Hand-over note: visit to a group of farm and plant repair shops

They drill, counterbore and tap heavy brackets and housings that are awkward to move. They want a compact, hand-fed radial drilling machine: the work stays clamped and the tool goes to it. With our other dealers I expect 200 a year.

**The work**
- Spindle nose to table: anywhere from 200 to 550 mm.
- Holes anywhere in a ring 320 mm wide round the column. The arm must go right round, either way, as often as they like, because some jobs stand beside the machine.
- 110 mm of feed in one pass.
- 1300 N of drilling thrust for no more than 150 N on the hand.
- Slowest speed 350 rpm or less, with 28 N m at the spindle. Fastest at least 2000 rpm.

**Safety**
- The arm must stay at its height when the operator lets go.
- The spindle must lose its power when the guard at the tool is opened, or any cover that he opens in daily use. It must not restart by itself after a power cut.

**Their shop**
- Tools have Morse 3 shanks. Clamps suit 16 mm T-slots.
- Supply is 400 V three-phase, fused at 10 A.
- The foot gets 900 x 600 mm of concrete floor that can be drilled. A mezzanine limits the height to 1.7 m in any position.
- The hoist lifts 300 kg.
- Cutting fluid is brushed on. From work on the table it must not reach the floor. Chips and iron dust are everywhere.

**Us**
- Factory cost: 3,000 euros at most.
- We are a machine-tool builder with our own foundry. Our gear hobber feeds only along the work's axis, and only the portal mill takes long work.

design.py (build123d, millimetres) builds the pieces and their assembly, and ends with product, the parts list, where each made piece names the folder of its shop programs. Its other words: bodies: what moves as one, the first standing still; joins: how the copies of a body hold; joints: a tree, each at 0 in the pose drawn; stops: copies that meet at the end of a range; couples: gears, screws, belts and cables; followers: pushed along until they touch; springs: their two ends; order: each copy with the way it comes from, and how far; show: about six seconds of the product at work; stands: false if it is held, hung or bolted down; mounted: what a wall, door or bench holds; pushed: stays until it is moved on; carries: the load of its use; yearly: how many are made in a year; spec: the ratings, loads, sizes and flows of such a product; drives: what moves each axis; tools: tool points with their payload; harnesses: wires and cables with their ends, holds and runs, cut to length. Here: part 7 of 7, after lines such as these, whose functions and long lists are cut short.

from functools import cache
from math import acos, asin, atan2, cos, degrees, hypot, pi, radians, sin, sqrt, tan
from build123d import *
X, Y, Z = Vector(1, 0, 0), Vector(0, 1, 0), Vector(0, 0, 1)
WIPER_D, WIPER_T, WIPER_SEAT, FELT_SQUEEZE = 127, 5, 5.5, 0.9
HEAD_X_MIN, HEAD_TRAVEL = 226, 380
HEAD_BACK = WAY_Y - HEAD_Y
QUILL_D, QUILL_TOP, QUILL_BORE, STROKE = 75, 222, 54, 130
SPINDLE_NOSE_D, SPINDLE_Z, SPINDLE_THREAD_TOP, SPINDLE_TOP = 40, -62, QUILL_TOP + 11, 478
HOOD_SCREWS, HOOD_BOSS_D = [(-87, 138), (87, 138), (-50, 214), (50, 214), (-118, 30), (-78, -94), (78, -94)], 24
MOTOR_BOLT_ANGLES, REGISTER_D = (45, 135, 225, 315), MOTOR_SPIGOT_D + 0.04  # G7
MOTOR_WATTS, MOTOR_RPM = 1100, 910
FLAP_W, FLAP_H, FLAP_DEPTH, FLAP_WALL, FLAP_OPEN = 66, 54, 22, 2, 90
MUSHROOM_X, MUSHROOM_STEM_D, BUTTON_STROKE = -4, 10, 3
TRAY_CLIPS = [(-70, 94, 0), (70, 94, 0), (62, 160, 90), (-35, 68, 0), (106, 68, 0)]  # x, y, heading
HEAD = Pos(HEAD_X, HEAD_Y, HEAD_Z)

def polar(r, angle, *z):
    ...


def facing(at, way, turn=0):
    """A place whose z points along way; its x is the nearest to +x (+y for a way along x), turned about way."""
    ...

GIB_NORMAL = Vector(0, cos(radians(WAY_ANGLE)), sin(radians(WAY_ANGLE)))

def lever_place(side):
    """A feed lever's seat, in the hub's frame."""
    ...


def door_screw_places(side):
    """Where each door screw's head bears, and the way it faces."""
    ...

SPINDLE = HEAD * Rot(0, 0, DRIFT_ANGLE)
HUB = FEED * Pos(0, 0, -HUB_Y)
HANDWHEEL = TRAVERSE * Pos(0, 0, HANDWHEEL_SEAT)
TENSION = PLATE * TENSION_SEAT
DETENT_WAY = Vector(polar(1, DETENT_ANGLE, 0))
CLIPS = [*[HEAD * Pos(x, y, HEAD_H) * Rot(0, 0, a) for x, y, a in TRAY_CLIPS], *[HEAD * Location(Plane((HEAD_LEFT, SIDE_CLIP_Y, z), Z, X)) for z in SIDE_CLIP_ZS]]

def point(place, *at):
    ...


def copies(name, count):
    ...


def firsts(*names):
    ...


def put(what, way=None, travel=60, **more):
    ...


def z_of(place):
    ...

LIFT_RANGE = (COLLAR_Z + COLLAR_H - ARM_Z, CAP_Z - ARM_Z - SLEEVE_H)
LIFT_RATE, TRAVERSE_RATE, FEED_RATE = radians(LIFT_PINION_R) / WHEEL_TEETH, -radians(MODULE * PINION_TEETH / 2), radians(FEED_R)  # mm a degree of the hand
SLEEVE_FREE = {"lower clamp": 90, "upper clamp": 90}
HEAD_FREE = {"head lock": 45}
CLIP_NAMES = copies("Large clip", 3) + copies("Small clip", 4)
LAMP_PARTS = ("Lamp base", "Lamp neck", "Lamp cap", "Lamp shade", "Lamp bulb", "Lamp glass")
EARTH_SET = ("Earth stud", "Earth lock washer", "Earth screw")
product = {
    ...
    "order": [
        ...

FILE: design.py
        {"group": "idler", "steps": [put("Idler gear"), put(firsts("Idler bearing outer", "Idler bearing inner"), -Y)]},
        {"group": "feed hub", "steps": [put("Depth dial"), put("Depth pin-2", Y), put("Feed hub", Y, 110), put("Dial clamp", Y), put(copies("Dial screw", 2), -Y, 90)]},
        {"group": "head", "steps": [
            put("Head"), put(copies("Oiler", 2), GIB_NORMAL, 20), put("Flush nipple", -Z), put("Lock stud", -Y, 110),
            put(firsts("Rear needle cup", "Rear needle cage"), Y), put(firsts("Pinion needle cup", "Pinion needle cage"), Y),
            put("@quill", -Z, 500), put("Quill key", -X), put("Lock cotter", -Y, 90), put("Quill lock lever", -Y),
            put("@feed shaft", -Y, 110), put("Depth pin", -Y), put("Stop ring", -Y, 110), put("@spring cup", -Y, 150),
            put("Return spring", -Y, 110), put("Spring cup screw", -Z),  # the spring goes in slack; the cup is then wound up 21 holes and locked
            put("Hub key", Plane(HUB).x_dir, 20), put("@feed hub", -Y, 110), put("Hub set screw", Plane(HUB).x_dir, 30),
            put("@traverse shaft", Y, 300), put("Idler stud", Y), put("@idler", Y)]},
        put("@head", X, 400), put("Gib", X, 400), put("Lock pad", Y), put(copies("Gib screw", 3), GIB_NORMAL),
        put(copies("Gib nut", 3), GIB_NORMAL), put("Head lock lever", Y), put("Stop screw-2", -Y),
        *[put(wiper, path=[[side * (WIPER_T + 1), 0, 0], [0, 0, 40]]) for wiper, side in zip(copies("Way wiper", 2), (-1, 1))],
        *[put(f"{name}-{k}", z_of(HUB * facing(*lever_place(side))), 30) for k, side in ((1, 1), (2, -1)) for name in ("Feed lever", "Feed knob")],
        put("Handwheel key", Plane(HANDWHEEL).x_dir, 20), put(firsts("Handwheel", "Handwheel rim"), -Y), put("Handwheel washer", -Y), put("Handwheel nut", -Y),
        put("Dial pointer", -Y, 20), put(copies("Pointer screw", 2), -Y, 20), put("Speed chart", -Y, 20), put("Name plate", -Y, 20),
        {"group": "carrier", "steps": [
            put("Bearing carrier"), put(firsts("Drive bearing outer", "Drive bearing inner"), -Z), put("Drive sleeve", -Z, 140),
            put("Bearing spacer", Z, 120), put(["Drive bearing outer-2", "Drive bearing inner-2"], Z, 100)]},
        put("@carrier", Z, 250), put(copies("Carrier screw", 3), Z), put("Belt tray", Z, 250), put(copies("Tray screw", 4), Z),
        put("Door switch", Z), put(copies("Door switch screw", 2), Z),
        put("Pulley key", Plane(SPINDLE).x_dir, 20), put("Spindle pulley", Z, 220), put("Pulley nut", Z, 140),
        put("Belt hood", Z, 220), put(copies("Hood screw", 4), -Z, 40),
        *[put(f"Hood screw-{k + 1}", path=[[0, 0, -40], [2 * x, 0, 0]]) for k, (x, y) in enumerate(HOOD_SCREWS) if y < HEAD_BACK], put("Spindle cap", Z, 120), put("Spindle cap screw", Z),
        {"group": "motor", "steps": [
            put("Motor plate"), put(firsts("Motor case", "Motor shaft", "Rating plate", "Stud insulator", "Star link") + copies("Terminal stud", 6), Z),
            put("Motor gland", -Z, 15), put("Earth lock washer-3", X), put("Earth screw-3", X),
            *[put(f"{name}-{k + 1}", path=[[0, 0, 26], polar(60, a, 0)]) for k, a in enumerate(MOTOR_BOLT_ANGLES) for name in ("Motor washer", "Motor bolt")],
            put("Motor key", X, 20), put("Motor pulley", -Z, 130), put("Pulley washer", -Z), put("Pulley bolt", -Z),
            put("Tension rod", z_of(TENSION)), put("Tension grip", z_of(TENSION))]},
        put("@motor", Z, 240), put("Plate pivot", Z), put("Plate washer", Z, 20), put("Plate bolt", Z, 50),
        put("Belt", in_place="wound"),  # endless: it goes in at a door, under the motor pulley and, with the quill down, over the spindle pulley
        *[put(washer, way, 20) for washer, (at, way) in zip(copies("Screw retainer", 6), door_screw_places(1) + door_screw_places(-1))],
        {"group": "right door", "steps": [put("Right door"), put("Door tongue", Z, 20), put(copies("Tongue screw", 2), Z, 20)]},
        put("@right door", X, 80), put("Left door", -X), *[put(screw, way, 20) for screw, (at, way) in zip(copies("Door screw", 6), door_screw_places(1) + door_screw_places(-1))],
        {"group": "guard holder", "steps": [put("Guard bracket"), put("Guard pivot", Z, 100), put("Guard stop pin", X), put(firsts("Guard detent", "Detent ball"), DETENT_WAY)]},
        put("@guard holder", -X), put(copies("Guard bracket screw", 2), -X), put(firsts("Interlock", "Interlock plunger"), path=[[0, 10, 0], [-60, 0, 0]]),
        put(copies("Interlock screw", 2), -X),
        put("Guard rod", -Z, 220), put("Rod pin", -Y), put("Rod set screw", -X), put("Shield", -Z, 200), put(copies("Shield screw", 2), -Y),
        put(firsts(*LAMP_PARTS), X), put(copies("Lamp screw", 4), X, 100),
        put("Switch bracket", X), put("Bracket screw", X), put("Switch box", X),
        *[put(copies(name, 3), path=[[50, 0, 0], [0, -70, 0]]) for name in ("Box washer", "Box screw")], put("Box top screw", path=[[20, 0, 0], [0, -70, 0]]),
        *[put(name, path=[[24, 0, 0], [0, -70, 0]]) for name in EARTH_SET],
        *[put(copy, -z_of(place), 14 if k < len(TRAY_CLIPS) else 90) for k, place in enumerate(CLIPS) for copy in (CLIP_NAMES[k], f"Clip screw-{k + 1}")],
        put(["Large gland-1", "Large gland-2", "Small gland-1", "Small gland-3"], Y, 15), put("Small gland-2", -Z, 15),
        put(["Large gland nut-1", "Large gland nut-2", "Small gland nut-1", "Small gland nut-3"], -Y), put("Small gland nut-2", path=[[0, 0, 7], [10, 0, 0], [0, -70, 0]]),
        {"group": "switch lid", "steps": [
            put("Switch lid"), put("Reversing switch", Y), put("Legend plate", -Y), put("Reversing knob", -Y),
            put(firsts("Starter", "Start button", "Off button", "Stop flap", "Stop button"), -Y), put(copies("Starter screw", 2), -Y), put(copies("Starter nut", 2), Y)]},
        put("@switch lid", -Y), put(copies("Lid screw", 4), -Y), put("Terminal lid", X), put("Terminal lid screw", X), put("Arbor", -Z, 110),
    ],
    "show": [
        {"move": {**SLEEVE_FREE, **HEAD_FREE}, "seconds": 0.4},
        {"move": {"swing": -35, "crank": 40 / LIFT_RATE, "handwheel": 150 / TRAVERSE_RATE}, "seconds": 1.2},
        {"move": {"swing": 15, "crank": -100 / LIFT_RATE, "handwheel": -60 / TRAVERSE_RATE}, "seconds": 1.4},
        {"move": {**dict.fromkeys({**SLEEVE_FREE, **HEAD_FREE}, 0), "direction": 45, "stop flap": FLAP_OPEN}, "light": True, "seconds": 0.5},
        {"move": {"start": BUTTON_STROKE}, "seconds": 0.2},
        {"move": {"start": 0, "stop flap": 0, "spindle drive": 360}, "seconds": 0.4, "steady": True},
        {"move": {"spindle drive": 1800, "feed levers": 125 / FEED_RATE}, "seconds": 1.4, "steady": True},
        {"move": {"spindle drive": 2700, "feed levers": 0}, "seconds": 0.9, "steady": True},
        {"move": {"spindle drive": 2880, "emergency stop": BUTTON_STROKE}, "seconds": 0.3},
    ],
    "spec": {
        "grams": 265000,
        "volts": 400, "watts": MOTOR_WATTS,
        "mates": [["Spindle-1", "MT3 socket"], ["Base-1", "T-slot 16"], ["Arbor-1", "B16 arbor"], ["Motor plate-1", "IEC 90 B5 bell"]],
        "work": [{"drive": "feed levers", "by": "arm", "out": "feed", "travel": STROKE, "newtons": 1500},
                 {"drive": "handwheel", "by": "hand", "out": "traverse", "travel": HEAD_TRAVEL},
                 {"drive": "crank", "by": "arm", "out": "lift", "travel": LIFT_RANGE[1] - LIFT_RANGE[0]}],
        "loads": [{"on": "Spindle-1", "newtons": 2100, "way": [0, 0, 1], "at": point(HEAD, 0, 0, SPINDLE_Z)}, {"joint": "spindle drive", "newton_metres": 36}],
    },
}
